**Background**

Hotels, clinics and event halls disinfect rooms and corridors at night with hand sprayers. We sell cleaning machines to them from a catalogue and want a self-driving disinfection robot that combines pulsed ultraviolet light with a fine mist. It is a middle-priced product. We are a small service-robot builder with a few fitters, and there is no money for injection moulds.

**Goals**

- Light all round the robot, out to 3 m, leaving it at 1.0 m or more above the floor.
- At least 1.5 L/h of mist, fine enough not to wet the floor, over a circle of 5 m, from 12 L of disinfectant on board.
- Two hours of flashing on one charge, or three hours of driving and spraying.
- Travel at 0.7 m/s or more. Climb a 5 degree ramp with a full tank, and hold there without power.
- The lamp must not fire with a person in view, a cover open or the lamp not in its working position, even if the software fails.
- One person can take out the tank and the parts that stand in the liquid for washing, without lifting a full tank.

**Constraints**

- 120 robots a year.
- Footprint at most 550 mm wide and 650 mm long, for hotel lifts and corridors.
- At most 1.3 m tall while travelling, to stand upright in our service vans. The lamp's glass must then be covered against knocks.
- At most 85 kg dry.
- It must charge at our existing dock, which has two sprung contacts 48 mm apart and 49 mm above the floor, supplying 29.2 V and 8 A.
- Indoor use on hard floors. Disinfectant settles on everything and attacks bare steel.

---

**What the ramp, the van and the night shift ask**

At the limits of the brief the robot weighs 85 + 12 = 97 kg. On 5 degrees that pulls back with 97 × 9.81 × sin 5° = 83 N, which sizes motors and brakes. The shift needs about 700 Wh. The van asks for 1.3 m, while the light must leave above 1.0 m.

**A lamp that rises**

A fixed column is simplest. From the lower edge of its windows to the top of its cap this head measures 313 mm, so with light at 1.0 m it would travel 1,313 mm tall, over the limit and with its glass exposed. So the whole head sinks 250 mm into the trunk. Raised, its windows start at 1,108 mm. Lowered, they lie below the shoulder, and the crown closes the opening flush inside a moulded EPDM wiper.

A Tr12 x 3 screw drives the lift. At 200 N and about 37% efficiency it needs 200 × 3 / (2π × 0.37) = 260 N mm; the gearmotor gives 400 N mm. At 400 rpm the head moves 20 mm/s and rises in 12.5 s. The screw stands 137 mm in front of the column's axis, so a stall at 300 N turns the head with 41 N m. Two MGN15H guides take 58 N m each. Lowering is limited to 80 N, and a safety edge round the opening stops it. The screw alone locks only while friction stays above about 0.09, and a greased nut may creep, so a spring-applied brake on the motor holds the head. Without any friction 200 N would turn the screw back with 200 × 3 / 2π = 95 N mm; the brake's 0.1 N m hold about 1,000 N mm behind the 10:1 gear.

**Standing on castors, driving on springs**

Two drive wheels in the middle let the robot turn on the spot. With castors in front only, it would tip backward at about 9.81 × 17 / 391 = 0.4 m/s², taking the centre of mass at an estimated 17 mm ahead of the axle and 391 mm up. With four castors and rigid drive wheels, the wheels hang 178 × 206 / 384 × tan 5° = 8.4 mm clear at the foot of the ramp. So the body stands on four castors, and each drive wheel slides 10 mm either way on two 16 mm rods.

Two springs of 1.74 N/mm, compressed 35 mm, press each wheel down with 122 N; its own weight brings that to about 168 N. Hub motors of 5 N m on 85 mm radius give 118 N together against the 83 N. Spring-applied brakes of 6 N m hold 141 N without power. Direct drive saves belts and gearboxes.

**Six tubes and no blind sector**

One xenon tube stands behind each of six windows, with a folded mirror behind it. Each window lets its tube shine about 55 degrees to either side, and a little over 30 would close the circle. The tubes fire in turn: 100 J at 2.5 flashes a second is 250 W. A quartz sleeve keeps fingers and mist off the 2 kV parts, and a fan blows filtered air up inside it. The cage is 2 mm aluminium sheet, cut, rolled and welded.

**Mist without fine nozzles**

Pressure nozzles would share 25 mL/min among six outlets. At 40 bar each hole would be about 0.04 mm and would clog. A bought six-disc ultrasonic fogger is rated at 2 L/h. It stands in a cup that a small pump keeps full to overflow holes. A fan drives the fog through a cyclone, which returns coarse drops, and up a 40 mm riser that telescopes into the moving head through a lip seal. Tank, cup and mist pipes are PP, HDPE and stainless steel.

The tank is rotationally moulded, because a filler lobe grows out of its flank. The lift stands over it, so it cannot come out upward. It runs out to the rear on a tray, with the whole mist unit.

**Plates and posts below, formed skin outside**

A welded frame would need straightening after welding. Laser-cut plates on turned posts locate themselves: a 5 mm steel floor, a 4 mm roof and a 5 mm module plate, all powder coated. Slotted 20 x 20 aluminium profile carries the lift deck and, with the lift's two rail posts, the head plate.

The large covers are 3 mm ABS, vacuum formed in hollow tools and routed; this asks for draft and rounded edges. Vents, service panel and lugs, whose thickness changes, are printed. Vents and panel lap the formed skin from inside and are bonded flush.

**Stopping the lamp by wire**

The arming output is fed through four 120 degree radars, switches at rear cover, shoulder and cap, a relay held by the upper limit switch and a 70 °C thermostat, all in series. Shoulder and cap have switches of their own because both come off with the rear cover in place. Any one of them stops the charger and empties the capacitor without the robot's software. The stop button's contacts cut drives, lift, mist and flash charger.

**Energy and leads**

A 25.6 V, 30 Ah battery holds 768 Wh. Flashing takes 340 W and spraying on the move 230 W. Battery, wheel driver, computer, lidar, flash supplies and touchscreen are bought; three boards are our own. All leads between base and trunk part at one sealed connector. Pulse, control and earth leads reach the head through a drag chain, and the high-voltage units have no sockets on top, where drips would land.

**Building and opening it**

The base is built up from its floor plate, and a press holds the roof down on the wheel springs. The trunk frame follows, then lift and lamp as one unit, then the tank from the rear, front shell and shoulder, the head's cap and the rear shell. Wheel driver, computer, nose and battery go in last. For washing, drain the tank at its self-closing coupling, pull the filler's stopper, remove four screws and the rear shell, unplug that and the mist unit, push up the riser's sleeve, undo one thumb screw and pull the tray. The nose slides off forward over computer and driver. The battery leaves through a door in the tail.

**Check against the brief**

The model that follows does not yet have the changes called for below: the longer tail, more travel for the drive wheels, ballast, weaker brakes, switches at nose and battery door, radars of longer reach and stainless nose studs. They hold up its release.

- Light at 1.0 m: met, 1,108 mm. All round: met by geometry. Dose at 3 m: to be tested.
- Mist of 1.5 L/h: the fogger is rated at 2 L/h; output at the nozzles, dryness and the 5 m circle are to be tested.
- 12 L: met on drawn sizes only. With filler mouth and cup 10 mm lower, the tank alone would hold 12.1 L, and the submerged mist unit takes about 0.5 L of that, which would leave 11.6 L. The 10 mm add 566 cm² × 1 cm = 0.57 L, which makes about 12.2 L and costs the fog as much height. A moulded wall 1 mm too thick would take about 0.3 L, so the first tank must be measured, and filler mouth and cup raised if it falls short.
- Running time: met on rated capacity, 768 / 340 = 2.3 h and 768 / 230 = 3.3 h; an aged battery has little reserve, and below 690 / 768 = 90% of its capacity it misses the three hours. A larger battery or a rule for renewing it has to be settled.
- Speed: met, 90 rpm on a 170 mm wheel is 0.8 m/s.
- Ramp: met for driving and holding on a dry floor, 118 N and 141 N against 83 N. The tyres need a grip of 83 / 336 = 0.25, to be tested on a floor damp with mist.
- Lamp interlock: met in the circuit for head position. Missed in part for covers: rear shell, shoulder and cap are switched, and the front shell cannot come off before the rear one, but nose and battery door have no switch; each needs one in the series circuit. The way of their leads, through the crowded base and the sealed connector, has to be worked out. Missed for people in view beyond the radars' 8 m, as in a hall: radars of longer reach are needed. What the radars see behind furniture is to be tested.
- Washing: met, the drained tank slides out level.
- Footprint: met, about 470 x 570 mm over sensors, bumper and battery door, and at most 640 mm long with the longer tail.
- Travelling height: met, 1,173 mm over the cap's screws, with the glass covered.
- Mass: about 70 kg dry by estimate, which leaves 15 kg for the longer tail, ballast, any larger battery and the other changes; to be weighed.
- Dock: contacts 48 mm apart at 49 mm height, as asked, but about 12 mm inside the tail's window, so the dock's reach is to be tested, and they must move back with the longer tail; a full charge takes about 30 / 8 = 4 h.
- Disinfectant on steel: our own mild steel parts are coated, but for threads and an earth point. Plain bearing steel would rust, so ball bushings and the lead screw's foot bearings are bought in stainless steel. The nose studs are still black steel, and must become stainless too. Threads, earth point and the bare steel of hub motor axles and lift motor must be waxed once they are fitted. Life to be tested.
- Cost: not costed; parts and tools have to be priced for 120 robots a year before release.

Weak spots remain. The springs that give the wheels grip take load off the castors, so with an empty tank a push of about 65 N at the screen lifts the front pair. The rear castors must move back, by 70 mm at most: in reverse, with the castors swung round, the drive wheels then hang 222 × 232 / 454 × tan 5° = 9.9 of their 10 mm at the ramp's foot. That leaves nothing for tolerances and worn tyres, so their travel must grow as well. Moving the castors raises the push to only about 90 N, so ballast low in the base has to be worked out, and whether someone leaning on the screen can topple the robot must be tested. Shell, floor plate and battery door of the longer tail have to be worked out. The spring brakes slow the empty robot at 141 / 70 = 2 m/s², and the rear castors begin to lift at (687 × 161 − 336 × 178) / (70 × 391) = 1.9 m/s², so weaker brakes that still hold the 83 N must be chosen, and that margin must be tested. It would topple only at about 9.81 × (178 − 17) / 391 = 4 m/s². A sill of about 6 mm from standstill, or 10 mm on the move, is the estimated limit, and must be tested.

design.py (build123d, millimetres) builds the pieces and their assembly, and ends with product, the parts list, where each made piece names the folder of its shop programs. Its other words: bodies: what moves as one, the first standing still; joins: how the copies of a body hold; joints: a tree, each at 0 in the pose drawn; stops: copies that meet at the end of a range; couples: gears, screws, belts and cables; rolls: how it runs on the floor; springs: their two ends; cables: drawn only; order: each copy with the way it comes from, and how far; show: about six seconds of the product at work; along: threaded on before the wire is fixed; bends: pressed aside as the other moves; carries: the load of its use; yearly: how many are made in a year; spec: the ratings, loads, sizes and flows of such a product; drives: what moves each axis; tools: tool points with their payload; unit: two parts of one bought reducer or screw. Part 1 of 5:

FILE: design.py
"""Pulsed-UV and mist disinfection robot: a two-wheel base, a trunk with tank and flash supply, and a lamp head on a lift.

The front is -y, and the origin lies on the floor under the middle of the drive axle.
"""
import math
from bisect import bisect
from functools import cache
from itertools import accumulate, groupby

from build123d import *


# ---------------------------------------------------------------- skin
WALL = 3  # of the vacuum-formed shells
BOND = 0.1  # glue line; inserts are set flush with the outside in a jig, and the adhesive fills what forming has thinned
INSERT_PLAY = 0.5  # round an insert in its routed opening
FLANGE = 6  # by which an insert laps the inside of its shell
INSERT_D, PILOT_D = 5, 2.3  # holes for a heat-set insert M4 and for a 2.9 tapping screw

BASE_HALF, BASE_FOOT, BASE_TOP, BASE_DRAFT = 233, 30, 236, 1.2
BASE_NOSE = (-130, 166, 2.3)  # where the flat side ends, depth of the curve, its fullness
BASE_TAIL = (135, 130, 2.7)
BASE_CREASE = [(0, 166), (0.35, 169), (0.65, 186), (1, 214)]  # way round from the nose to the side, height
BASE_BEVEL = [(0, 44), (0.35, 43), (0.65, 32), (1, 17)]  # way round, how far the top lies in
AXLE_Z = 85
ARC_R, ARC_WIDTH, ARC_LAP, ARC_T = 118, 12, 8, 3
POD_W, POD_H, POD_Z, POD_CORNER, POD_BACK, POD_RIM = 122, 46, 185, 16, -250, 3
EYE_AT, EYE_TILT, EYE_X, EYE_D, EYE_WALL, CAMERA = (0, -277, 176), 40, 25, 13, 4, (80, 18, 14)
RECESS_Y, RANGER, RANGER_Z = -264, (96, 13, 12), 196  # back of the pod's recess; the dark sensor bar in it
BUMPER_Z, BUMPER_H, BUMPER_PROUD, BUMPER_END, BUMPER_LEAD = 113, 22, 7, -196, (0.25, 6)  # the lead's hole: way round and diameter
SLOT_W, SLOT_H, SLOT_Z, FILTER_T = 364, 14, 74, 3
SONARS, SONAR_D = ((-1, 0.85, 120), (1, 0.92, 60)), 16  # nose or tail, way round, height
HATCH = (304, 356, 15, 20)  # in the top: width, length, middle, corner
# The base's shell is parted over the wheel arches. Its nose slides off forward, and lays the computer and the wheel driver open
NOSE_STUDS, NOSE_STUD, NOSE_SLOT = [(-172, -16), (172, -16)], (8.5, 2.4, 5.5, 3.2, 4), 6  # head, its height, shoulder, its length, thread's length
NOSE_LUG, NOSE_LUG_Z, NOSE_SCREW_X, NOSE_SCREW_WAY = (52, 6, 44), 70, 14, 9  # width, web, height; its screws are reached through the intake slot
SPILL_RAIL, SPILL_RAIL_Y = (370, 8, 8), 200  # on the base's top: what runs over at the filler goes down the tail
DOORWAY, DOOR, DOOR_CORNER, DOOR_SCREWS = (200, 202), (236, 211), 12, (0.355, (64, 180))  # in the tail: width and top; way round and heights
DOOR_INSERT, DOCK_WINDOW = (6, 9, 1), (96, 24, 49)  # body, flange and its thickness; in the door: width, height, middle

BAND_FOOT, BAND_TOP, BAND_DRAFT, BAND_EDGE = 268, 326, 3, 8
SEAM_Y, SEAM_GAP, TRUNK_FOOT, TRUNK_TOP, SHELL_DRAFT = 60, 0.6, 320, 996, 1.5
# height, half width, depth before the seam, depth behind it, fullness of the front
TRUNK = [(290, 223, 325, 170, 3.3), (470, 219, 322, 154, 3.3), (600, 211, 327, 138, 3.4), (700, 202, 319, 130, 3.5),
         (800, 194, 298, 128, 3.3), (900, 192, 276, 133, 2.9), (1000, 192, 264, 138, 2.8), (1150, 192, 256, 140, 2.8)]
REAR_FULLNESS = 4
# way round from the nose to the seam, height of the crease, height of its bevel, how far the bib lies in
BIB = [(0, 462, 78, 14), (0.14, 472, 76, 14), (0.26, 506, 68, 13), (0.43, 612, 48, 10), (0.56, 706, 38, 7), (0.78, 852, 33, 6), (1, 1018, 30, 6)]
VENT_ENDS, VENT_BOW = (((-108, 545), 51), ((20, 808), 19)), (620, 4000)  # (y, z) and radius of each end; radii of the two flanks
VENT_DEPTH, LOUVRES, LOUVRE_PITCH, LOUVRE_Z, LOUVRE_H, LOUVRE_W = 5, 7, 17, 572, 7, 52
SCOOP_TOP, SCOOP_FOOT, SCOOP_HALF, SCOOP_TAPER = 968, 634, 91, 6.5
SCOOP_FLOOR, SCOOP_TILT, SCOOP_SLOPE = (-230, 667), 10, 16  # a point (y, z) of its floor, the floor's lean, the width of its sloping wall
SCOOP_DEPTH, SCOOP_T = 16, 2.8  # the depth over which that wall slopes; the formed wall
GLOW_TOP, GLOW_FOOT, GLOW_CROTCH, GLOW_ARM = 792, 664, 698, 10
LED_T, GLOW_LEAD_D = 2, 8

SHOULDER = (198, 262, 144, 2.8)  # half width, depth before and behind the seam, fullness
SHOULDER_FOOT, SHOULDER_STEP, SHOULDER_TOP, SHOULDER_EDGE, SHOULDER_DRAFT = 950, 989, 1072, 8, 2
STEP_Y = (-126, -78)
REAR_TOP = SHOULDER_STEP - 1  # the rear shell pulls out under the shoulder
RIM_R, RIM_WIDTH, RIM_H, RIM_START, RIM_TIP = 166, 20, 17, -30, 1.5
SCREEN_W, SCREEN_H, SCREEN_T, SCREEN_CORNER, SCREEN_BEVEL = 238, 146, 16, 8, 3
SCREEN_TILT, SCREEN_AT = 44, (0, -197, 1051)

COLUMN_Y, LIFT = 25, 250
CAGE_D, CAGE_T, WINDOWS, WINDOW_FOOT, WINDOW_TOP, MULLION = 212, 2, 6, 1108, 1279, 40
CROWN_D, CROWN_FOOT, CROWN_TOP, CROWN_EDGE, NECK_D, NECK_TOP = 224, 1277, 1321, 6, 150, 1328
CROWN_LEAD_IN = (2, 6)  # at its lower edge, for the wiper's lip: width, height
COLLAR_D, COLLAR_H, COLLAR_SLOPE, COLLAR_PLAY = 223, 13, 4, 0.3  # round the cage's foot, for the wiper's lip
CAP_D, RING_FOOT, RING_TOP, CAP_TOP, CAP_FLAT_D = 232, 1351, 1373, 1421, 124
NOZZLE_AT, NOZZLE_RISE, NOZZLE_D = (96, 1407), 40, 14  # radius and height of each outlet
THROAT_D, THROAT_PLAY, CROWN_T, DISH_LIP = 116, 0.4, 5, 5  # the dish's spigot in the crown's top
CROWN_SCREW_R, CROWN_STANDOFF_D = 64, 7.1
BOARD_SEAT_R, PILOT_DEPTH, PIN_RELIEF = 87, 8.5, (10, 3)  # in the dish: the ledge under the ring board, and room for its plug's pins
RING_SPIGOT = (2.5, 5.5, 0.6, 0.3)  # into the dome: height, reach, play, taper
RING_GAP = 0.75  # under the dome, which seats on its posts
WELL_D = 241  # the shoulder's opening; it lifts off over the cap
PANEL_W, PANEL_H, PANEL_CORNER, PANEL_Z, PANEL_FACE, PANEL_T = 216, 96, 14, 850, 180, 4  # service panel at the rear
CONTROLS_X, PANEL_HOLE = (72, 24, -24, -72), 22.3  # stop button, key switch, charging socket, speaker: 22 mm series
INLET_W, INLET_H, INLET_Z, INLET_PITCH, INLET_SLOTS = 166, 8, 620, 16, 7  # air inlet at the rear, above the filler
SAFETY_EDGE = (266, 9, 4)  # on the shoulder, clear of the wiper: diameter, width, thickness
EDGE_LEAD_ANGLE, EDGE_LEAD_D, EDGE_NOTCH = 115, 6, 12  # about the column's axis; the head plate keeps clear of it
WIPER_H, WIPER_WALL, WIPER_LAP, WIPER_RISE, WIPER_TIP, WIPER_BITE = 12, 1.5, 2.5, 3.8, (0.8, 1), 1  # its lip rises inward at 45 degrees
WIPER_SPOUT, WIPER_SPOUT_ANGLE = (8, 5, 12, 4), 150  # diameter, bore, length, how far the bore runs up into the gutter
HOSE_D, HOSE_GRIP = 10, 10  # its drain hose, silicone 7 x 10, and how far that is pushed over the spout


def tan(degrees):
    return math.tan(math.radians(degrees))


def polar(r, degrees):
    return r * math.cos(math.radians(degrees)), r * math.sin(math.radians(degrees))


def ring_of(r, count, first=0):
    return [polar(r, first + 360 * k / count) for k in range(count)]


def both(x, *ys):
    """Points on the left and on the right, at each y."""
    return [(side * x, y) for side in (-1, 1) for y in ys]


def about(centres, offsets):
    return [(x + u, y + v) for x, y in centres for u, v in offsets]


CLEAR = {3: 3.4, 4: 4.5, 5: 5.5, 6: 6.6, 10: 11}  # clearance holes, ISO 273 medium
EDGE = 0.5  # chamfer on turned ends
SHELL_HOLE = 5  # M4 in a formed shell
PITCH = {3: 0.5, 4: 0.7, 5: 0.8, 6: 1.0, 10: 1.5}
STANDOFF_D, STANDOFF_L, BOARD_T = 4.2, 12, 1.6

# ---------------------------------------------------------------- chassis
WHEEL_D, WHEEL_W, WHEEL_X, RIM_D, AXLE_D, AXLE_FLATS = 2 * AXLE_Z, 50, 190, 132, 16, 14  # 6.5 inch hub motor
CASTOR_H, CASTOR_WHEEL, CASTOR_TRAIL, CASTOR_STEM = 96, (75, 24), 22, (10, 20)
# The body stands on the four castors. Each drive wheel slides on two upright rods, and two springs and its own weight press it down with 170 N.
CARRIER_X, ROD_Y, TRAVEL = 140, 52, 10  # it travels so far each way: the foot of a 5 degree ramp takes 8.4
FRONT_CASTORS, REAR_CASTORS = both(126, -200), both(136, 184)
CASTORS = FRONT_CASTORS + REAR_CASTORS
FLOOR, FLOOR_Z, FLOOR_T = (400, 512, -6, 110), 64, 5  # width, length, middle, corner
FLOOR_TOP = FLOOR_Z + FLOOR_T
FLOOR_WINDOWS, SWIVEL_ROOM, DOCK_NOTCH = [(110, 170, 59, 20), (80, 80, -186, 20)], (52, 56), (68, 84, 250, 8)  # room round the front and rear castors
ROOF, ROOF_T = (380, 426, 2, 90), 4
ROOF_TOP = BASE_TOP - WALL
ROOF_Z = ROOF_TOP - ROOF_T
BASE_POSTS, GAP_POSTS, SHELL_SCREWS = both(145, -105) + both(98, 108), both(125, -117, 150), both(172, 30, 120)
CASTOR_BRIDGE, CASTOR_BRIDGE_T, BRIDGE_POSTS = (290, 136, -192, 12), 5, both(60, -248) + both(126, -136)
CASTOR_BRIDGE_CUT = (76, -212)  # its front corners are cut off, from this x to this y
CASTOR_ARM, ARM_POST_HOLES = (48, 108, -38, 8), both(13, -80)  # about a rear castor's stem: width, length, middle, corner
ARM_POSTS = about(REAR_CASTORS, ARM_POST_HOLES)
CASTOR_POST, CASTOR_POST_THREADS = (20, ROOF_Z - CASTOR_H - CASTOR_BRIDGE_T), ((CASTOR_STEM[0], 18), (6, 15))  # thread and depth at foot and top
CARRIER, CARRIER_WAIST, CLAMP, CLAMP_GAP = (40, 144, 80), (62, 30), (40, 56, 8), 0.2  # between its bosses: length, height
CARRIER_Z = AXLE_Z - AXLE_FLATS / 2 + CLAMP_GAP
CARRIER_TOP = CARRIER_Z + CARRIER[2]
CLAMP_SCREWS = both(10, -18, 18)
RODS, ROD_D, ROD_THREAD, ROD_WAY = both(CARRIER_X, -ROD_Y, ROD_Y), 16, 15, 18
BUSHING, PRESS = (28, 70), 0.02  # linear ball bushing LM16LUU: outside, length
BUFFER = (36, 9.5, 5)  # rubber washer under each boss: diameter, width, thickness
CARRIER_STEP = FLOOR_TOP + BUFFER[2] + TRAVEL - CARRIER_Z  # its underside steps up under the bosses
SPRING_D, SPRING_WIRE, SPRING_COILS, SPRING_FREE, SPRING_L = 28, 2.2, 8, 106, ROOF_Z - CARRIER_TOP  # 1.74 N/mm
BUMP_STOP = (22, 3.1, SPRING_L - TRAVEL)  # it grips the rod under the roof, and guides the spring: diameter, wall, length
NOSE_BLOCK, NOSE_BLOCK_Y, NOSE_BLOCK_SCREWS = (76, 15, 15), -255.5, both(30, 0)
NOSE_SCREW_Z, NOSE_LUG_Y = FLOOR_TOP + NOSE_BLOCK[2] / 2, NOSE_BLOCK_Y - NOSE_BLOCK[1] / 2
# The battery slides out through the door in the tail, once the power board's bracket is swung aside on its leads.
BATTERY, BATTERY_Y = (170, 230, 117), 59
PAD, PAD_GAP, PAD_Z = (120, 70, 5), 3.5, 115  # foam between the battery and that bracket, and the room it is squeezed into
SHEET, BEND_R = 1.5, 1.5
BRIDGE, BRIDGE_Y = (BATTERY[0] + 2, BATTERY[2] + 1, 130, 22), 25  # inner width, inner height, length, foot
STOP_LEG, STOP_L, STOP_HOLE, STOP_Y = 26, 80, (25, 17), BATTERY_Y - BATTERY[1] / 2
BRACKET, BRACKET_HOLE, BRACKET_Y = (164, 30, 121), (60, 19), BATTERY_Y + BATTERY[1] / 2 + PAD_GAP  # width, foot, height
DRIVER, DRIVER_Y, DRIVER_HOLES = (150, 32, 96), -102, both(100, 0)
COMPUTER, COMPUTER_Y, COMPUTER_HOLES = (130, 104, 46), -186, both(90, 0)
ANTENNA, ANTENNA_JACK = (10, 30), (6.35, 0.706, 6)  # on the computer's front, behind the plastic nose; RP-SMA 1/4-36: diameter, pitch, length
EAR = (30, 3, 12)  # both stand on ears, under thumb screws: width, thickness, reach past the screw
POWER_BOARD, POWER_HOLES, POWER_Z = (160, 96), both(74, -42, 42), 142  # it stands upright, with its fuses toward the door
POWER_Y = BRACKET_Y + STANDOFF_L
PLUG_ROW = 33  # of the power board's plugs, above its middle; their places along it follow
POWER_PLUGS = {"battery": -58, "wheels": -43, "flash": -28, "trunk": -13, "dock": 1, "socket": 15, "computer": 28, "lights": 38, "brakes": 46,
               "stop": 55, "status": 66}  # no two are alike
LIDAR_Y, LIDAR_HOLES, LIDAR_HATCH_R, LIDAR_LEAD_D = -165, both(22, -22, 22), 48, 14
BLOCK, BLOCK_Y, BLOCK_SCREWS, BLOCK_LEDGE = (90, 22, 28), 243, both(52, 0), (120, 6)  # it hangs under the floor plate
CONTACT, CONTACT_X, CONTACT_SUNK, CONTACT_PLAY = (36, 20, 3), 24, 1, 0.6
# One nut clamps each contact to its screw's head, and two more the lead's tag, so that no plastic lies in either joint.
CONTACT_NUT, CONTACT_NUT_ROOM = (3, 5.5, 2.4), (7, 3)  # thread, across flats, height; the first nut's pocket in the block: diameter, depth
CONTACT_Y = BLOCK_Y + BLOCK[1] / 2 - CONTACT_SUNK
EDGING = (2, 3, 1.5)  # the rubber edging of a loom hole: wall, lap and lip
# All leads between base and trunk part at one sealed connector. Its socket stands on the roof, 37 high, and its plug passes the module plate.
LOOM_Y, CONNECTOR, CONNECTOR_SCREWS, CONNECTOR_ROOM = 162, (84, 38), both(36, 0), 2
CONNECTOR_WAY, CONNECTOR_SPIGOT, CONNECTOR_PLAY = (58, 27), (62, 31, 5), 0.6  # its hollows; the collar that lines the roof's hole
CONNECTOR_H, CONNECTOR_HOLLOW, CONNECTOR_NOSE, HOOD_H = 37, 15, 12, 42
# The roof and the drip pan drain through one pipe to the floor, beside the battery.
DOWNPIPE_AT, DOWNPIPE_FOOT = (-104, -62), 50
DOWNPIPE = (20, 1.5, ROOF_TOP - DOWNPIPE_FOOT)
WHEEL_BAY, CLAMP_BAY = (WHEEL_W + 50, WHEEL_D + 60, 20, 8), (CLAMP[0] + 32, CLAMP[1] + 10, 6)  # width, length, (middle,) corner
THUMB_SCREW = (5, 20, 11.5, 10, 4)  # DIN 464: thread, head, its height, its neck, its knurled rim

# ---------------------------------------------------------------- trunk frame, tank and mist unit
PLATE_T = 5
MODULE, MODULE_Z = (372, 412, -16, 100), BAND_FOOT + WALL
MODULE_TOP = MODULE_Z + PLATE_T
BAND_HATCH, BAND_SCREWS = (334, 388, -8, 60), both(176, -50, 30)
PROFILE, PROFILE_SLOT, PROFILE_CORE = 20, 6, 4.2  # 20 x 20 aluminium profile, slot 6
LOWER_UPRIGHTS, UPPER_UPRIGHTS = both(160, -100, 112), both(125, -75, 125)
DECK, DECK_Z = (344, 300, 8, 24), 737
DECK_TOP = DECK_Z + PLATE_T
DECK_NOTCH = (138, 126, 12)  # the loom climbs through this corner: x, y, radius
HEAD_PLATE, HEAD_PLATE_Z = (304, 306, 12, 30), SHOULDER_TOP - WALL - PLATE_T
# Four time-of-flight sensors look down through the waist band. They see the floor 430 ahead of the front castors and 170 outside them.
CLIFF, CLIFF_HOLES, CLIFF_DIP, CLIFF_TURN, CLIFF_EYE = (24, 20, 45), both(7, 2), 35, 20, 12
CLIFF_LENS, CLIFF_FACE = (6, 38), 14  # how far the lens stands forward and up; the height of the face round it
CLIFFS = [Location((side * x, y, MODULE_TOP), (0, 0, side * turn)) for x, y, turn in ((137, -184, CLIFF_TURN), (122, 172, 180 - CLIFF_TURN))
          for side in (-1, 1)]
# Four radars look out through the shoulder's corners, 120 degrees each.
RADAR, RADAR_HOLES = (36, 12, 30), both(10, 0)
RADARS = [Location((side * x, y, HEAD_PLATE_Z), (180, 0, side * turn)) for x, y, turn in ((130, -109, -45), (137, 150, 45)) for side in (-1, 1)]
COVER_SWITCH, COVER_SWITCH_AT, MAGNET, MAGNET_WAY = (28, 10, 10), (-154, 144), (12, 4), 0.7  # a reed switch, and its magnet in the rear shell
SHOULDER_MAGNET_AT, MAGNET_ROOM = (60, -122), 2  # the shoulder's magnet hangs in a hole of the head plate, over its switch
CAP_SWITCH, CAP_MAGNET_LEAN = (86, 60), 65  # radius and angle of the switch on the ring board; lean of its magnet in the dome
PANEL_PLUG, PANEL_PLUG_Z = (20, 16, 40), 790  # where the rear shell's leads are unplugged
SHOULDER_SCREWS = both(110, COLUMN_Y - 86, COLUMN_Y + 86)
LUG_Y, LUG_H, LUG_X, LUG_SCREW_Y = (34, 90), 22, (179, 161), (78, 74)  # x of the lower and of the upper lug's screw
LUG_Z, LUG_SCREW_WAY, LUG_T, LUG_FOOT = (BAND_TOP + 4, DECK_TOP), 12, 14, (22, 6, 8)  # foot: width, thickness, reach past its screw
SUPPLY, SUPPLY_X, SUPPLY_Y, SUPPLY_HOLES = (112, 112, 270), 62, -154, both(36, -34, 34)
# The tank's tray is a drawer. It runs out level over the waist band at the rear, with all of the mist unit, and a thumb screw holds it in.
TRAY, TRAY_T, TRAY_Z, TRAY_SCREW = (290, 228, 12), 5, LUG_Z[0], (-60, 137)  # about the column's axis
TRAY_HANDLE, TRAY_GRIP, TRAY_WINDOWS, TRAY_WINDOW = (170, 100, 112, 12), (84, 22, 138, 10), both(55, 0), (90, 140, 20)
RUNNER, RUNNER_Y, RUNNER_SCREW_Z, RUNNER_STOP_X = (30, 20, 4, 232), 6, 12, 20  # angle: level leg, upright leg, wall, length; from its corner
RUNNER_X, RUNNER_Z = LOWER_UPRIGHTS[2][0] - PROFILE / 2, TRAY_Z - RUNNER[2]
SLOT_NUT_L = 12
PAN, PAN_H, PAN_WALL, PAN_DRAFT, PAN_EDGE = (294, 233, 22.5, 40), 30, 2, 5, 6  # under the tank; at its rim: width, length, middle, corner
PAN_SPOUT_FOOT = BASE_TOP + 2
PAN_SPOUT = (12, 1.5, MODULE_TOP + PAN_WALL - PAN_SPOUT_FOOT)
TANK_Z = TRAY_Z + TRAY_T
TANK, TANK_CORNER, TANK_EDGE, TANK_WALL, TANK_MOUTH = (280, 220, 323), 40, 10, 4, (236, 176, 50)
FILLER, FILLER_TOP, FILLER_END, FILLER_Y, FILLER_D = (84, 64, 14), TANK_Z + 219, 266, 238, 40  # width, height, corner
# Descaler goes in at the filler, is pumped over the discs, and leaves by the drain.
DRAIN, DRAIN_X, DRAIN_Z, DRAIN_END, DRAIN_WAY = (18, 3), 85, TANK_Z + 13.5, 223, 22  # pipe: diameter, wall
DRAIN_THREAD, DRAIN_TAPPED, DRAIN_VALVE = (13.16, 1.337, 12), 15, (18, 26)  # G1/4: diameter, pitch, length
TANK_POSTS = both(134, -103, 103)  # these and the next are about the column's axis
GASKET, GASKET_T, GASKET_GAP = (260, 200, 30), 12, 8
LID, LID_T, LID_THREAD, REGISTER = (288, 230, 12), 15, 8.5, 2  # the register sinks the cyclone into the lid
LID_Z = TANK_Z + TANK[2] + GASKET_GAP
LID_TOP = LID_Z + LID_T
CUP_D, CUP_WALL, CUP_H, CUP_FLANGE, CUP_T, CUP_SCREWS = 160, 4, 167, 168, 5, [(-70, -70), (70, 70)]  # depth under the lid; thickness of floor and flange
CUP_FLOOR = LID_Z - CUP_H  # the fountains have 65 of free height beside the cyclone's cone, and 104 under the lid
FOGGER_D, FOGGER_H, DISC_R, DISC_D, FOGGER_SCREWS = 100, 24, 35, 20, both(25, 0)
OVERFLOW_D, OVERFLOW_COUNT, OVERFLOW_Z = 12, 8, CUP_FLOOR + FOGGER_H + 41  # with the pump running, the level stands 38 above the discs
CONE_PLATE_T, CONE_PLATE_SCREWS, CONE_PLAY = 3, both(12, 0), 0.6
CONE = (26, 12, 30, 1.6, 4)  # foot, mouth, height, wall, socket
CYCLONE = (70, 30, 18, 76, 3)  # barrel's diameter and length, tip's diameter, whole length, wall
CYCLONE_PORT = (10, 22, (9, 21), 6)  # diameter, offset, depths below the rim, count in a row: 20 m3/h swirl in at 5.9 m/s
DIP_PIPE = (25, 3.5, 53)  # it takes the cyclone's tip down under the water
RISER_D, RISER_WALL, RISER_Z, RISER_PLAY = 40, 2, (LID_TOP + 15, 1076), 4
# The riser hangs in the deck: it finds the gland's axis with the head down, and its flange is then screwed tight.
RISER_FLANGE, RISER_FLANGE_T, RISER_SCREWS, RISER_SCREW_HOLE = (92, 56), 5, both(36, 0), 7
RISER_FLANGE_Z = DECK_Z - RISER_FLANGE_T
# A silicone sleeve joins it to the lid's outlet. Pushed up, the sleeve stays on the riser, and the tank is free.
OUTLET_Z, SLEEVE, SLEEVE_LIFT = (LID_Z - 28, RISER_Z[0] - 2), (47, 3.8, 28), 17  # diameter, wall, length
FEED_AT, FEED_D, FEED_WALL, FEED_Z = (57.5, 0), 14, 2.6, (TANK_Z + 48, CUP_FLOOR + 14)  # at rest the cup drains back through this pipe
PUMP, PUMP_THREAD, FEED_THREAD = (48, 38, 40), (9.73, 0.907, 12), 14  # the pump's outlet is G1/8: diameter, pitch, length
FAN, FAN_HOLES, FAN_BORE, MIST_FAN_AT = (40, 28), both(16, -16, 16), 34, (-54, 0)
GLANDS, PROBE_AT = [(0, 56), (103, -28)], (103, 26)
GLAND_THREAD, PROBE_L = 12, 328  # M12 x 1.5

# ---------------------------------------------------------------- lift and lamp head
RAIL_POSTS, SCREW_AT = both(142, 0), (0, -137)  # about the column's axis
RAIL, RAIL_PITCH, RAIL_HOLE, RAIL_Z = (15, 10, 315), 40, (3.5, 6, 4.5), DECK_TOP + 2  # MGN15: width, height, length; hole, counterbore, its depth
SLIDE, SLIDE_H, SLIDE_HOLES = (32, 12, 58.8), 16, both(12.5, -12.5, 12.5)  # MGN15H: 58 N m each, against 41 when the lift stalls
RAIL_X = RAIL_POSTS[1][0] - PROFILE / 2
SLIDE_X = RAIL_X - SLIDE_H
ANGLE, ANGLE_SCREWS = (50, 5, 40), [(x, y) for x in (76, 98) for y in (-12, 12)]  # between block and carriage: leg, wall, length
SCREW_D, SCREW_LEAD, JOURNAL_D, MOTOR_SHAFT_D = 12, 3, 8, 6
THRUST, TOP_BEARING = (8, 22, 7, 12.5), (8, 16, 5, 10.5)  # 608 and F688: bore, outside, width, inner ring
HOUSING = (48, 6, 30, 17, 18)  # flange and its thickness, body, height, opening
HOUSING_SCREWS, MOTOR_POSTS, MOTOR_SCREWS = ring_of(19.5, 3, 90), both(31, -10, 10), ring_of(14, 4, 45)
SPACER_L, MOTOR_DROP, MOTOR_PLATE, MOTOR = 8, 44, (76, 40, 3), (36, 125, 14)  # motor: diameter, length with its brake, pilot
MOTOR_Z = DECK_Z - MOTOR_DROP - MOTOR_PLATE[2]
COUPLING, COUPLING_Z, COUPLING_SCREWS = (20, 25), MOTOR_Z + 6, (6, 19)
NUT, NUT_SCREWS = (18, 30, 36, 5), ring_of(13.5, 4, 45)
LOW_BUFFER, LOW_BUFFERS, HIGH_BUFFER, HIGH_BUFFERS = (20, 10), both(105, 0), (10, 3), both(15, SCREW_AT[1])
CARRIAGE_TOP = HEAD_PLATE_Z - HIGH_BUFFER[1] - 2
CARRIAGE_Z, CARRIAGE_D, ARM_W = CARRIAGE_TOP - PLATE_T, CAGE_D + 4, 42
SLIDE_Z = CARRIAGE_Z - 27
SWITCH, SWITCH_HOLES, SWITCH_AT = (18, 18, 26), [(0, -5), (0, 5)], (129, 26.5)  # one on the deck and one under the head plate; they sense a block's flank
CONTROLLER, CONTROLLER_AT, CONTROLLER_HOLES = (160, 76), (0, 87), both(75, -33, 33)
TRUNK_PLUGS = {"supply": (60, 31), "mist": (28, 31), "bus": (-3, 31), "presence": (-37, 31), "edge": (-54, 31), "limits": (73, 10),
               "light": (-60, -31), "lift": (-42, -31), "charger": (-23, -31), "pulse": (-10, -31), "head": (46, -31)}
CONTROLLER_Z = DECK_Z + STANDOFF_L
BOARD_COVER = (CONTROLLER[0] + 6, 46, 90, 22)  # inner width, inner height, length, foot
DECK_LOOM, DECK_LOOM_D = (-72, -138), 32
# A drag chain hangs in a U from a post on the deck to the carriage.
CHAIN_X, CHAIN_Y, CHAIN_R, CHAIN_D = 60, -62, 38, 15
CHAIN_ENDS = [(CHAIN_X, CHAIN_Y - 2 * CHAIN_R), (CHAIN_X, CHAIN_Y)]
CHAIN_END, CHAIN_WINDOW, CHAIN_SLOT, CHAIN_HOLES = (44, 16, 10), (18, 9), (22, 16), both(16, 0)
CHAIN_POST = (194, 15, 12)  # height; how far its web stands before the chain, and its flanges reach behind it
# Earth points, each bare under a serrated washer: on the carriage, in the lamp floor, in the deck and, in the robot's plan, in the module plate.
EARTH_AT, EARTH_STUD, DECK_EARTHS, MODULE_EARTH, EARTH_WASHER = (70, -36), (72, 0), both(100, -140), (136, -140), (8, 1.85, 0.5)
EARTH_STUD_L = 12
WELL_IN_PLATE = WELL_D + 2 * WIPER_LAP + 1
WIPER_Z = SHOULDER_TOP + WIPER_WALL - WIPER_H
WIPER_SPOUT_AT, EDGE_LEAD = polar(WELL_D / 2 - WIPER_WALL, WIPER_SPOUT_ANGLE), polar((SAFETY_EDGE[0] - SAFETY_EDGE[1]) / 2, EDGE_LEAD_ANGLE)
LAMP_FLOOR_Z, LAMP_FLOOR_T, CEILING_Z, CEILING_T = WINDOW_FOOT - 6, 3, 1300, 3
LAMP_FLOOR_TOP, CEILING_TOP = LAMP_FLOOR_Z + LAMP_FLOOR_T, CEILING_Z + CEILING_T
FACING = [-90 + 360 * k / WINDOWS for k in range(WINDOWS)]  # of windows, tubes and nozzles
CAGE_POSTS, FLOOR_POSTS, CAP_POSTS, CROWN_SCREWS = ring_of(90, 3), ring_of(90, 3, 60), ring_of(34, 3), ring_of(CROWN_SCREW_R, 3)
QUARTZ, QUARTZ_RING, QUARTZ_GAP = (200, 3), (206, 7, 5), 3.5  # the sleeve and its wall; its foam rings: diameter, width, thickness; their room
TUBE_R, TUBE_D = 76, 10
TRIGGER_BAND = (11, 4, 22)  # at the foot of each tube's trigger wire: diameter, width, height above the tube's end
TRIGGER_LEADS = [polar(75, angle + 14) for angle in FACING]  # where the tubes' trigger leads pass the lamp floor
# Each tube stands in the funnel of its lower holder; the upper one is screwed in over it, through the ceiling. Creepage is 33.
HOLDER, HOLDER_THREAD, HOLDER_SOCKET = (24, 8, 18.5, 21), (20, 1, 5), (5, 17, 17)  # flange, its height, nose, its reach; M20 x 1; floor, top, funnel
# A fan under the carriage blows filtered air up inside the quartz; it leaves the robot under the crown, and keeps the mist out.
AIR_HOLES, AIR_HOLE_D = [polar(88, angle + way) for angle in FACING for way in (-14, 14)], 12
TUBE_PLAY, PLATE_PLAY = 0.6, 0.4  # round pipes, and round holders and plates
MIRROR_R, MIRROR_T, MIRROR_BEND, MIRROR_WING, MIRROR_TAB = 48, 0.8, 70, 44, (4, 2, 30)  # tab: width, length, place on the wing
MIRROR_H = CEILING_Z - LAMP_FLOOR_TOP - 2  # the mirrors stand on tabs in a bed of silicone, clear of the ceiling
GLAND = (80, 9, 24, 42, 48, 6)  # flange, its thickness, height, bore, the lip seal's seat and its depth
GLAND_SCREWS = ring_of(34.5, 3, 30)
DUCT_D, DUCT_WALL, DUCT_Z = 50, 1.5, (CARRIAGE_TOP + GLAND[1], 1334)
DUCT_BORED, DUCT_TURNED, DUCT_FIT_L, DUCT_PLAY = 47.6, 49.4, 16, 0.2  # its foot is bored and its top is turned
GLAND_SPIGOT, HUB_SOCKET = DUCT_BORED - DUCT_PLAY, DUCT_TURNED + DUCT_PLAY
HUB_GROOVE = (52.6, 5, 2.5)  # for its O-ring: diameter, height above the foot, width
NOZZLE_SEAL, NOZZLE_SEAL_GAP, NOZZLE_SEAL_BITE = (20, 5, 5), 3.6, 1.1  # foam washer: diameter, width, thickness; its room; how far the pipe sinks in
HUB_D, HUB_H, HUB_SEAT, HUB_BORE, HUB_SHOULDER, HUB_ROOF, HUB_WAY = 86, 56, 14, 36, 26, 12, 30
HUB_Z = DUCT_Z[1] - HUB_SEAT
TRIGGER, TRIGGER_AT, TRIGGER_HOLES = (56, 30, 24), (0, 45), both(20, 0)  # it hangs under the lamp floor, and is wired to the holders on the bench
AIR_AT, AIR_BORE, BLOWER, BLOWER_HOLES, DUST_FILTER_T = (0, -72), 56, (60, 38), both(25, -25, 25), 6
RING_LEAD, RETURN_LEAD, BLOWER_LEAD, GROMMET = (-40, 0), polar(40, -60), (-46, -50), (5, 8, 12, 1.5)  # bore, hole, flange and its thickness
THERMOSTAT, THERMOSTAT_AT, THERMOSTAT_LEAD = (16, 9, 8), polar(52, 60), (50, 0)  # on the ceiling: diameter, height, stud's length
HEAD_LEADS = [RING_LEAD, RETURN_LEAD, THERMOSTAT_LEAD]  # these pass floor and ceiling
TOP_SEAT = TOP_BEARING[1] - 0.01
RING_BOARD, RING_BOARD_Z, RING_SCREWS, RING_PLUG, RING_LEDS = (208, 170), RING_FOOT - 2, ring_of(92, 4, 82.5), (-92, 0), (99.5, 24)
SCREEN_SCREWS, SCREEN_WAY, SCREEN_WAY_D = both(45, 4, 30), (0, 17), 16
GLASS, DISPLAY, GLASS_ROOM, GLASS_PROUD, TAPE = (232, 140, 7), (222, 125, 2), 1, 0.5, (10, 1)  # tape: width, thickness
LEDGE_Z = SCREEN_T + GLASS_PROUD - GLASS[2] - TAPE[1]
PRESENCE, PRESENCE_Z = (26, 11, 6), 9
PRESENCE_WAY_D, PRESENCE_WAY_ROOF = 3.5, 1.5  # the hole for its lead, and the wall between that and the glass's ledge
PRESENCE_WAY_Z = LEDGE_Z - PRESENCE_WAY_ROOF - PRESENCE_WAY_D / 2

# ---------------------------------------------------------------- cased units and their keyed sockets
UNITS = {  # size, place, and for each socket its place on the top (x, y) or on a side (x, y, z), and its lead's diameter
    "battery": (BATTERY, (0, BATTERY_Y, FLOOR_TOP), {"out": (58, 60, 7), "bus": (-70, 50, 3)}),
    "driver": (DRIVER, (0, DRIVER_Y, FLOOR_TOP), {"right motor": (-62, 0, 6), "brakes": (-44, 0, 3), "bumper": (-24, 0, 4),
                                                  "bus": (8, 0, 4), "supply": (43, 0, 7), "left motor": (62, 0, 6)}),
    "computer": (COMPUTER, (0, COMPUTER_Y, CASTOR_H + CASTOR_BRIDGE_T), {
        name: (16 * (k - (len(row) - 1) / 2), v, 5 if name in ("supply", "screen") else 4) for v, row in (
            (32, ("battery bus", "status", "supply", "speaker", "wheel bus", "trunk bus", "screen")),
            (0, ("right rear sonar", "right cliff", "lidar", "left cliff", "left rear sonar")),
            (-32, ("right front sonar", "ranger", "camera", "left front sonar"))) for k, name in enumerate(row)}),
    # The 2 kV units have closed tops: their sockets lie in their flanks and fronts.
    "charger": (SUPPLY, (-SUPPLY_X, SUPPLY_Y, MODULE_TOP), {"supply": (-SUPPLY[0] / 2, 24, 224, 7), "out": (36, -SUPPLY[1] / 2, 250, 6),
                                                            "enable": (-SUPPLY[0] / 2, 4, 250, 3), "earth": (-SUPPLY[0] / 2, -16, 194, 3)}),
    "pulse unit": (SUPPLY, (SUPPLY_X, SUPPLY_Y, MODULE_TOP), {"in": (-36, -SUPPLY[1] / 2, 250, 6), "out": (SUPPLY[0] / 2, 24, 224, 6),
                                                              "enable": (SUPPLY[0] / 2, 4, 250, 3), "earth": (SUPPLY[0] / 2, -16, 194, 3),
                                                              "plate earth": (SUPPLY[0] / 2, 14, 50, 3)}),
}
SOCKET_ROOM, SOCKET_WALL, SOCKET_H = 2, 1.2, 5


# ---------------------------------------------------------------- forms of the skin
STATIONS = 16
WAY_ROUND = [k / STATIONS for k in range(STATIONS + 1)]
ON, UNDER = (Align.CENTER, Align.CENTER, Align.MIN), (Align.CENTER, Align.CENTER, Align.MAX)


def eased(rows, at):
    """The values of a table between its rows, on curves that never overshoot."""
    rates = [[(v - u) / (b[0] - a[0]) for u, v in zip(a[1:], b[1:])] for a, b in zip(rows, rows[1:])]
    first = rates[0] if rows[0][0] else [0] * len(rates[0])  # what starts at the nose is level there
    slopes = [first, *([2 * p * q / (p + q) if p * q > 0 else 0 for p, q in zip(a, b)] for a, b in zip(rates, rates[1:])), rates[-1]]
    k = min(max(bisect([r[0] for r in rows], at) - 1, 0), len(rows) - 2)
    h = rows[k + 1][0] - rows[k][0]
    t = (at - rows[k][0]) / h
    return [(1 + 2 * t) * (1 - t) ** 2 * a + t * (1 - t) ** 2 * h * p + t * t * (3 - 2 * t) * b + t * t * (t - 1) * h * q
            for a, b, p, q in zip(rows[k][1:], rows[k + 1][1:], slopes[k], slopes[k + 1])]


@cache
def quarter(half, depth, fullness, draft):
    """A quarter of a full oval from its nose to its side, and the length run at each point."""
    turns = [k * math.pi / 400 for k in range(201)]
    rise = [max(math.cos(t), 0) ** (2 / fullness) for t in turns]
    points = [((half - tan(draft) * depth * v) * math.sin(t) ** (2 / fullness), depth * v) for t, v in zip(turns, rise)]
    return points, [0, *accumulate(math.dist(a, b) for a, b in zip(points, points[1:]))]


def station(oval, way, inset=0):
    """(across, along) at that share of the way from an oval's nose to its side, moved inward by inset."""
    points, run = quarter(*oval)
    k = min(bisect(run, way * run[-1]) - 1, len(points) - 2)
    (x0, y0), (x1, y1), step = points[k], points[k + 1], run[k + 1] - run[k]
    t = (way * run[-1] - run[k]) / step
    x, y = x0 + (x1 - x0) * t + inset * (y1 - y0) / step, y0 + (y1 - y0) * t - inset * (x1 - x0) / step
    return (oval[0] - inset, 0) if way == 1 else (x if way else 0, y)


def bow(points):
    """One curve from the left side round the nose to the right, from the points of its right half."""
    both = [(-x, y, z) for x, y, z in points[:0:-1]] + points
    return Edge.make_spline(both, parameters=list(range(len(both))))


def loop(*curves):
    """A closed outline of one bow, or of two joined by straight sides."""
    a, b = curves[0], curves[-1]
    if len(curves) == 1:
        return Wire([a, Edge.make_line(a @ 1, a @ 0)])
    if (a @ 1 - b @ 1).length < 1e-6:
        return Wire([a, b])
    return Wire([a, Edge.make_line(a @ 1, b @ 1), b, Edge.make_line(b @ 0, a @ 0)])


def lofted(*patches):
    """A solid lofted through runs of outlines, with a crease where one run ends and the next begins."""
    faces = [face for wires in patches for face in Shell.make_loft(wires, ruled=len(wires) == 2).faces()]
    return Solid(Shell([*faces, Face(patches[0][0]), Face(patches[-1][-1])])).fix()


def base_outline(height, inset):
    """height and inset: functions of the way round the nose; the sides and the tail keep their last values."""
    nose, tail = ((BASE_HALF, depth, fullness, 0) for _, depth, fullness in (BASE_NOSE, BASE_TAIL))
    front = [(x, BASE_NOSE[0] - y, height(s)) for s in WAY_ROUND for x, y in [station(nose, s, inset(s))]]
    rear = [(x, BASE_TAIL[0] + y, height(1)) for s in WAY_ROUND for x, y in [station(tail, s, inset(1))]]
    return loop(bow(front), bow(rear))


def base_lean(z):
    return (z - BASE_FOOT) * tan(BASE_DRAFT)


@cache
def base_form(inset=0):
    """The base's outer form, or what lies so far inside it. It runs on below the shell's foot."""
    foot = BASE_FOOT - 20 - inset

    def crease(s):
        return eased(BASE_CREASE, s)[0] - 0.27 * inset
    rings = [base_outline(lambda s: foot, lambda s: base_lean(foot) + inset),
             base_outline(crease, lambda s: base_lean(crease(s)) + inset),
             base_outline(lambda s: BASE_TOP - inset, lambda s: eased(BASE_BEVEL, s)[0] + 0.58 * inset)]
    return lofted(rings[:2], rings[1:])


def trunk_point(side, way, z, inset):
    """A point of the trunk's right half; side is -1 for the front and 1 for the rear."""
    half, front, rear, fullness = eased(TRUNK, z)
    oval = (half, front, fullness, SHELL_DRAFT) if side < 0 else (half, rear, REAR_FULLNESS, SHELL_DRAFT)
    x, y = station(oval, way, inset)
    return x, SEAM_Y + side * y, z


def trunk_outline(side, height, inset, past):
    """Half an outline, closed a little past the seam."""
    curve = bow([trunk_point(side, s, height(s), inset(s)) for s in (k / (2 * STATIONS) for k in range(2 * STATIONS + 1))])
    right, left = (curve @ end + Vector(way * past * tan(SHELL_DRAFT), -side * past, 0) for end, way in ((1, 1), (0, -1)))
    return Wire([curve, *Wire.make_polygon([curve @ 1, right, left, curve @ 0], close=False).edges()])


@cache
def front_form(inset=0):
    """The trunk's front: the apron below the crease, the bevel, and the bib above it."""
    foot, top, past = TRUNK[0][0] - inset, TRUNK[-1][0] + inset, 20 + inset

    def crease(s):
        return eased(BIB, s)[0] - 0.45 * inset

    def apron(f):
        return trunk_outline(-1, lambda s: foot + f * (crease(s) - foot), lambda s: inset, past)

    def bevel(f):
        return trunk_outline(-1, lambda s: crease(s) + f * eased(BIB, s)[1], lambda s: inset + f * eased(BIB, s)[2], past)

    def bib(f):
        return trunk_outline(-1, lambda s: top - (1 - f) * (top - crease(s) - eased(BIB, s)[1]), lambda s: inset + eased(BIB, s)[2], past)
    return lofted(*([ring(k / steps) for k in range(steps + 1)] for ring, steps in ((apron, 24), (bevel, 4), (bib, 24))))


@cache
def rear_form(inset=0):
    foot, top = TRUNK[0][0] - inset, TRUNK[-1][0] + inset
    return lofted([trunk_outline(1, lambda s: foot + k * (top - foot) / 20, lambda s: inset, 20 + inset) for k in range(21)])


def oval_outline(size, z, inset):
    half, front, rear, fullness = size
    return loop(*(bow([(x, SEAM_Y + side * y, z) for s in WAY_ROUND for x, y in [station(oval, s, inset)]])
                  for side, oval in ((-1, (half, front, fullness, SHELL_DRAFT)), (1, (half, rear, REAR_FULLNESS, SHELL_DRAFT)))))


def tub_form(size, rim, floor, edge, draft, inset):
    """A drafted tub with a rounded edge, of that size at its rim, and running on past the rim."""
    up = math.copysign(1, floor - rim)
    lean = (abs(floor - rim) - edge) * tan(draft)
    turn = [oval_outline(size, floor - up * (edge - (edge - inset) * math.sin(a)), lean + edge - (edge - inset) * math.cos(a))
            for a in (k * math.pi / 8 for k in range(5))]
    past = 20 + inset
    return lofted([oval_outline(size, rim - up * past, inset - past * tan(draft)), turn[0]], turn)


@cache
def shoulder_form(inset=0):
    """The shoulder, with a flat for the screen."""
    tub = tub_form(SHOULDER, SHOULDER_FOOT, SHOULDER_TOP, SHOULDER_EDGE, SHOULDER_DRAFT, inset)
    return tub - Solid.make_box(600, 400, 200, Plane(SCREEN.from_local_coords((-300, -200, -SCREEN_T - inset)), SCREEN.x_dir, SCREEN.z_dir))


BAND = (*(round(v - WALL - 1.5) for v in eased(TRUNK, BAND_TOP)[:3]), TRUNK[0][4])  # it enters the trunk's foot


@cache
def band_form(inset=0):
    return tub_form(BAND, BAND_TOP, BAND_FOOT, BAND_EDGE, BAND_DRAFT, inset)


def between(z0, z1, y0=-400, y1=400):
    return Solid.make_box(800, y1 - y0, z1 - z0, Plane((-400, y0, z0)))


def vent_outline(grow=0):
    """The teardrop, in (y, z): two round ends and two bowed flanks that touch both."""
    (a, ra), (b, rb) = ((Vector(at), r + grow) for at, r in VENT_ENDS)
    along, span, touch = (b - a).normalized(), (b - a).length, []
    for way, r in zip((-1, 1), VENT_BOW):
        r += grow
        run = ((r - ra) ** 2 - (r - rb) ** 2 + span ** 2) / (2 * span)
        centre = a + along * run + Vector(-along.Y, along.X) * way * math.sqrt((r - ra) ** 2 - run ** 2)
        touch.append([centre + (p - centre).normalized() * r for p in (a, (a + b) / 2, b)])
    with BuildSketch(mode=Mode.PRIVATE) as sketch:
        with BuildLine():
            for flank in touch:
                ThreePointArc(*flank)
            ThreePointArc(touch[0][0], a - along * ra, touch[1][0])
            ThreePointArc(touch[0][2], b + along * rb, touch[1][2])
        make_face()
    return sketch.sketch


def tongue(top, foot, shrink=0, corner=4):
    """The scoop's outline in (x, z), or a narrower one: tapering sides and a round foot."""
    lean = math.radians(SCOOP_TAPER)

    def half(z):
        return SCOOP_HALF - shrink - (SCOOP_TOP - z) * math.tan(lean)
    r = half(foot) * math.cos(lean) / (1 - math.sin(lean))
    x, z = r * math.cos(lean), foot + r - r * math.sin(lean)
    with BuildSketch(mode=Mode.PRIVATE) as sketch:
        with BuildLine():
            Polyline((x, z), (half(top), top), (-half(top), top), (-x, z))
            ThreePointArc((-x, z), (0, foot), (x, z))
        make_face()
        fillet(sketch.vertices().group_by(Axis.Y)[-1], corner)
    return sketch.sketch


def scoop_outline(grow=0):
    return tongue(SCOOP_TOP + grow, SCOOP_FOOT - grow, -grow, 5 + grow)


def arch(r, foot):
    """The wheel arc in (y, z): round above the axle, straight below it."""
    with BuildSketch(mode=Mode.PRIVATE) as sketch:
        with BuildLine():
            Polyline((r, AXLE_Z), (r, foot), (-r, foot), (-r, AXLE_Z))
            ThreePointArc((-r, AXLE_Z), (0, AXLE_Z + r), (r, AXLE_Z))
        make_face()
    return sketch.sketch


def prism(sketch, plane, start, end):
    return extrude(plane.offset(start) * sketch, end - start, dir=plane.z_dir, mode=Mode.PRIVATE)


def leaning(at, tilt):
    """A plane that faces up and forward, tilted so far from level."""
    return Plane(at, x_dir=(1, 0, 0), z_dir=(0, -math.sin(math.radians(tilt)), math.cos(math.radians(tilt))))


SIDE, FRONT = Plane.YZ, Plane.XZ  # sketches in (y, z) that run toward +x, and in (x, z) that run toward -y
SCREEN, EYES = leaning(SCREEN_AT, SCREEN_TILT), leaning(EYE_AT, EYE_TILT)
SCOOP = leaning((0, SCOOP_FLOOR[0] - SCOOP_FLOOR[1] * math.sin(math.radians(SCOOP_TILT)), SCOOP_FLOOR[1] * (1 - math.cos(math.radians(SCOOP_TILT)))),
                90 - SCOOP_TILT)
NOZZLE = Plane((NOZZLE_AT[0], 0, NOZZLE_AT[1]), x_dir=(0, 1, 0), z_dir=(math.cos(math.radians(NOZZLE_RISE)), 0, math.sin(math.radians(NOZZLE_RISE))))


def facing(surface, way, z):
    """The plane that touches a skin at one of its points, and looks outward."""
    at = Vector(surface(way, z))
    out = (Vector(surface(way + 0.005, z)) - Vector(surface(way - 0.005, z))).cross(Vector(surface(way, z + 2)) - Vector(surface(way, z - 2)))
    return Plane(at, z_dir=out if out.X > 0 else -out)


def with_left(planes):
    return [Plane((side * p.origin.X, p.origin.Y, p.origin.Z), z_dir=(side * p.z_dir.X, p.z_dir.Y, p.z_dir.Z)) for side in (-1, 1) for p in planes]


def base_point(side, way, z):
    start, depth, fullness = BASE_NOSE if side < 0 else BASE_TAIL
    x, y = station((BASE_HALF, depth, fullness, 0), way, base_lean(z))
    return x, start + side * y, z


SONAR_SEATS = with_left([facing(lambda s, z: base_point(side, s, z), way, z) for side, way, z in SONARS])
BUMPER_SEAT = facing(lambda s, z: base_point(-1, s, z), BUMPER_LEAD[0], BUMPER_Z)
SEAM_SEATS = with_left([facing(lambda s, z: trunk_point(1, s, z, 0), 0.95, z + LUG_H / 2) for z in LUG_Z])
DOOR_SEATS = with_left([facing(lambda s, z: base_point(1, s, z), DOOR_SCREWS[0], z) for z in DOOR_SCREWS[1]])
MAGNET_SEAT = with_left([facing(lambda s, z: trunk_point(1, s, z, 0), MAGNET_WAY, DECK_TOP + COVER_SWITCH[2] / 2)])[0]
CLIFF_VIEWS = [Plane(place * leaning((0, -CLIFF_LENS[0], CLIFF_LENS[1]), 90 + CLIFF_DIP).location) for place in CLIFFS]


def holes(points, d):
    with Locations(*points):
        Circle(d / 2, mode=Mode.SUBTRACT)


def outline(size, mode=Mode.ADD):
    """A plate's outline from its width, length, middle and corner."""
    with Locations((0, size[2])):
        RectangleRounded(size[0], size[1], size[3], mode=mode)


def half_section(*points):
    """Half a turned piece's section in XZ, from its (radius, height) corners."""
    return Face(Wire.make_polygon([(r, 0, z) for r, z in points]))


def bore(plane, d, start, end):
    return Solid.make_cylinder(d / 2, end - start, plane.offset(start))

def thread_hole(d, depth):
    """(radius, depth) corners of a tapped blind hole: thread, core hole and the drill's point."""
    core, drilled = (d - PITCH[d]) / 2, depth + 3 * PITCH[d]
    return [(d / 2, 0), (d / 2, depth), (core, depth), (core, drilled), (0, drilled + core / tan(70))]


# ---------------------------------------------------------------- shells and what is set into them
def pod_outline(grow=0):
    with BuildSketch(mode=Mode.PRIVATE) as sketch:
        with Locations((0, POD_Z)):
            RectangleRounded(POD_W + 2 * grow, POD_H + 2 * grow, POD_CORNER + grow)
    return sketch.sketch


def panel_outline(grow=0):
    with BuildSketch(mode=Mode.PRIVATE) as sketch:
        with Locations((0, PANEL_Z)):
            RectangleRounded(PANEL_W + 2 * grow, PANEL_H + 2 * grow, PANEL_CORNER + grow)
    return sketch.sketch


def door_outline(width, top):
    """It runs out at the shell's foot."""
    with BuildSketch(mode=Mode.PRIVATE) as sketch:
        with Locations((0, top)):
            RectangleRounded(width, top - BASE_FOOT + DOOR_CORNER + 4, DOOR_CORNER, align=(Align.CENTER, Align.MAX))
    return sketch.sketch


def base_openings():
    """The intake slot in the nose, the doorway in the tail, and the hatch in the top."""
    with BuildSketch(mode=Mode.PRIVATE) as slot:
        with Locations((0, SLOT_Z)):
            SlotOverall(SLOT_W, SLOT_H)
    with BuildSketch(mode=Mode.PRIVATE) as hatch:
        outline(HATCH)
        with Locations((0, LIDAR_Y)):
            Circle(LIDAR_HATCH_R)
        fillet([v for v in hatch.vertices() if abs(abs(v.X) - LIDAR_HATCH_R) < 2], 10)
    return slot.sketch, door_outline(*DOORWAY), hatch.sketch


def base_half(side):
    """The nose (side -1) or the tail, with the wheel arches and the hatch."""
    with BuildPart(mode=Mode.PRIVATE) as shell:
        add(base_form() & between(BASE_FOOT, BAND_FOOT, *sorted((side * SEAM_GAP / 2, side * 400))))
        add(base_form(WALL), mode=Mode.SUBTRACT)
        add(prism(arch(ARC_R, 0), SIDE, -300, 300), mode=Mode.SUBTRACT)
        add(prism(base_openings()[2], Plane.XY, ROOF_Z, BAND_FOOT), mode=Mode.SUBTRACT)
        add([bore(seat, SONAR_D, -8, 4) for seat in SONAR_SEATS if seat.origin.Y * side > 0], mode=Mode.SUBTRACT)
    return shell.part


def make_base_shell():
    """It is bedded on the roof in sealant."""
    with BuildPart() as shell:
        add(base_half(1))
        add([prism(base_openings()[1], FRONT, -320, 0), *(bore(seat, DOOR_INSERT[0], -8, 4) for seat in DOOR_SEATS)], mode=Mode.SUBTRACT)
        with Locations(*((x, y, BASE_TOP) for x, y in SHELL_SCREWS)):
            Hole(SHELL_HOLE / 2, 2 * WALL)
    return shell.part


def make_base_nose():
    """Two slots in its top slide under studs in the roof, and its arches lie on the light backings."""
    with BuildPart() as nose:
        add(base_half(-1))
        add([prism(opening, FRONT, 0, 320) for opening in (pod_outline(), base_openings()[0])], mode=Mode.SUBTRACT)
        add(bore(BUMPER_SEAT, BUMPER_LEAD[1], -8, 4), mode=Mode.SUBTRACT)
        with BuildSketch(Plane.XY.offset(BASE_TOP)):
            for x, y in NOSE_STUDS:
                SlotCenterPoint((x, 0), (x, y - 1), NOSE_SLOT)
        extrude(amount=2 * WALL, both=True, mode=Mode.SUBTRACT)
    return nose.part


def make_nose_lug():
    """Bonded into the nose above the intake filter. Its web hangs down behind that, and is screwed to the nose block."""
    width, web, height = NOSE_LUG
    with BuildPart() as lug:
        with Locations((0, NOSE_LUG_Y, NOSE_LUG_Z)):
            Box(width, 40, height, align=(Align.CENTER, Align.MAX, Align.MIN))
        with Locations((0, NOSE_LUG_Y - web, SLOT_Z)):
            Box(width, 40, SLOT_H + 16, align=(Align.CENTER, Align.MAX, Align.CENTER), mode=Mode.SUBTRACT)
        add(base_form(WALL + BOND), mode=Mode.INTERSECT)
        with BuildSketch(FRONT.offset(-NOSE_LUG_Y)):
            with Locations(*both(NOSE_SCREW_X, NOSE_SCREW_Z)):
                Circle(SHELL_HOLE / 2)
        extrude(amount=web, mode=Mode.SUBTRACT)
    return lug.part


def make_battery_door():
    with BuildPart() as door:
        add(prism(door_outline(*DOOR), FRONT, -320, 0) & between(BASE_FOOT, BASE_TOP) & base_form(-WALL - BOND))
        add(base_form(-BOND), mode=Mode.SUBTRACT)
        with BuildSketch(FRONT):
            with Locations((0, DOCK_WINDOW[2])):
                RectangleRounded(*DOCK_WINDOW[:2], 6)
        extrude(amount=-320, mode=Mode.SUBTRACT)
        add([bore(seat, SHELL_HOLE, -2, 2 * WALL) for seat in DOOR_SEATS], mode=Mode.SUBTRACT)
    return door.part


def make_wheel_light():
    """The opal arc between the wheel arch and its cover."""
    with BuildPart() as light:
        with BuildSketch():
            add(arch(ARC_R - INSERT_PLAY, BASE_FOOT + 1))
            add(arch(ARC_R - ARC_WIDTH + INSERT_PLAY, 0), mode=Mode.SUBTRACT)
        extrude(amount=ARC_T, dir=(0, 0, 1))
    return light.part


def make_light_backing():
    """Clear plate behind the wheel arch; it carries the arc, the cover and the LEDs."""
    with BuildPart() as plate:
        extrude(arch(ARC_R + ARC_LAP, BASE_FOOT + 1), ARC_T, dir=(0, 0, 1))
    return plate.part


def make_wheel_cover():
    with BuildPart() as cover:
        extrude(arch(ARC_R - ARC_WIDTH, BASE_FOOT + 1), WALL, dir=(0, 0, 1))
    return cover.part


def rebate(form, opening, plane, start, end):
    """What an insert gives up to its shell: the wall and the glue line, all round the opening."""
    return prism(opening(FLANGE + 2), plane, start, end) - prism(opening(-INSERT_PLAY), plane, start - 1, end + 1) - form(WALL + BOND)


def make_sensor_pod():
    with BuildPart() as pod:
        add(prism(pod_outline(FLANGE), FRONT, -POD_BACK, 320) & base_form())
        add(rebate(base_form, pod_outline, FRONT, -POD_BACK - 2, 330), mode=Mode.SUBTRACT)
        with BuildPart(mode=Mode.SUBTRACT):
            with BuildSketch(FRONT.offset(-RECESS_Y)):
                add(pod_outline(-POD_RIM))
            extrude(amount=50)
            split(bisect_by=EYES, keep=Keep.TOP)
        with BuildSketch(EYES.offset(-EYE_WALL)):
            RectangleRounded(CAMERA[0] + 1, CAMERA[1] + 1, 2)
        extrude(amount=-60, mode=Mode.SUBTRACT)
        with BuildSketch(FRONT.offset(-RECESS_Y)):
            with Locations((0, RANGER_Z)):
                RectangleRounded(RANGER[0] + 0.6, RANGER[1] + 0.6, 3.3)
        extrude(amount=1 - RANGER[2], mode=Mode.SUBTRACT)
        add(bore(FRONT.shift_origin((0, 0, RANGER_Z)), 8, -POD_BACK - 1, -RECESS_Y), mode=Mode.SUBTRACT)
        with Locations((0, POD_BACK - 10, POD_Z - POD_H / 2)):
            Box(CAMERA[0] + 1, 34, 2 * FLANGE, align=UNDER, mode=Mode.SUBTRACT)  # blunts the mouth of the camera's pocket
        with BuildSketch(EYES.offset(1)):
            with Locations(*both(EYE_X, 0)):
                Circle(EYE_D / 2)
        extrude(amount=-EYE_WALL - 2, mode=Mode.SUBTRACT)
    return pod.part


def band_hatch():
    with BuildSketch(mode=Mode.PRIVATE) as hatch:
        outline(BAND_HATCH)
    return hatch.sketch


def make_waist_band():
    with BuildPart() as band:
        add(band_form() & between(0, BAND_TOP))
        add(band_form(WALL), mode=Mode.SUBTRACT)
        add(prism(band_hatch(), Plane.XY, BASE_TOP, MODULE_TOP), mode=Mode.SUBTRACT)
        with Locations(*((x, y, MODULE_Z) for x, y in BAND_SCREWS)):
            Hole(SHELL_HOLE / 2, 2 * WALL)
        with Locations(*((x, y, MODULE_Z) for x, y in LUG_POSTS)):
            Hole(LUG_SCREW_WAY / 2, 2 * WALL)
        add([bore(view, CLIFF_EYE, 10, 80) for view in CLIFF_VIEWS], mode=Mode.SUBTRACT)
    return band.part


def make_front_shell():
    with BuildPart() as shell:
        add(front_form() & between(TRUNK_FOOT, TRUNK_TOP, y1=SEAM_Y - SEAM_GAP / 2))
        add(front_form(WALL), mode=Mode.SUBTRACT)
        add(prism(vent_outline(), SIDE, -300, 300), mode=Mode.SUBTRACT)
        add(prism(scoop_outline(), FRONT, 0, 320), mode=Mode.SUBTRACT)
    return shell.part


def inlet_slots():
    with BuildSketch(mode=Mode.PRIVATE) as slots:
        with Locations(*((0, INLET_Z + k * INLET_PITCH) for k in range(INLET_SLOTS))):
            SlotOverall(INLET_W, INLET_H)
    return slots.sketch


def filler_outline(grow=0):
    with BuildSketch(mode=Mode.PRIVATE) as sketch:
        with Locations((0, FILLER_TOP - FILLER[1] / 2)):
            RectangleRounded(FILLER[0] + 2 * grow, FILLER[1] + 2 * grow, FILLER[2] + grow)
    return sketch.sketch


FILLER_ROOM = 3  # round the filler, for the rubber collar in the rear shell
DRAIN_MOUTH = Plane((DRAIN_X, DRAIN_END + 4, DRAIN_Z), z_dir=(0, 1, 0))


def make_rear_shell():
    with BuildPart() as shell:
        add(rear_form() & between(TRUNK_FOOT, REAR_TOP, y0=SEAM_Y + SEAM_GAP / 2))
        add(rear_form(WALL), mode=Mode.SUBTRACT)
        add([prism(opening, FRONT, -320, 0) for opening in (panel_outline(), inlet_slots(), filler_outline(FILLER_ROOM))], mode=Mode.SUBTRACT)
        add([bore(seat, CLEAR[4], -6, 2) for seat in SEAM_SEATS] + [bore(DRAIN_MOUTH, DRAIN_WAY, -20, 0)], mode=Mode.SUBTRACT)
    return shell.part
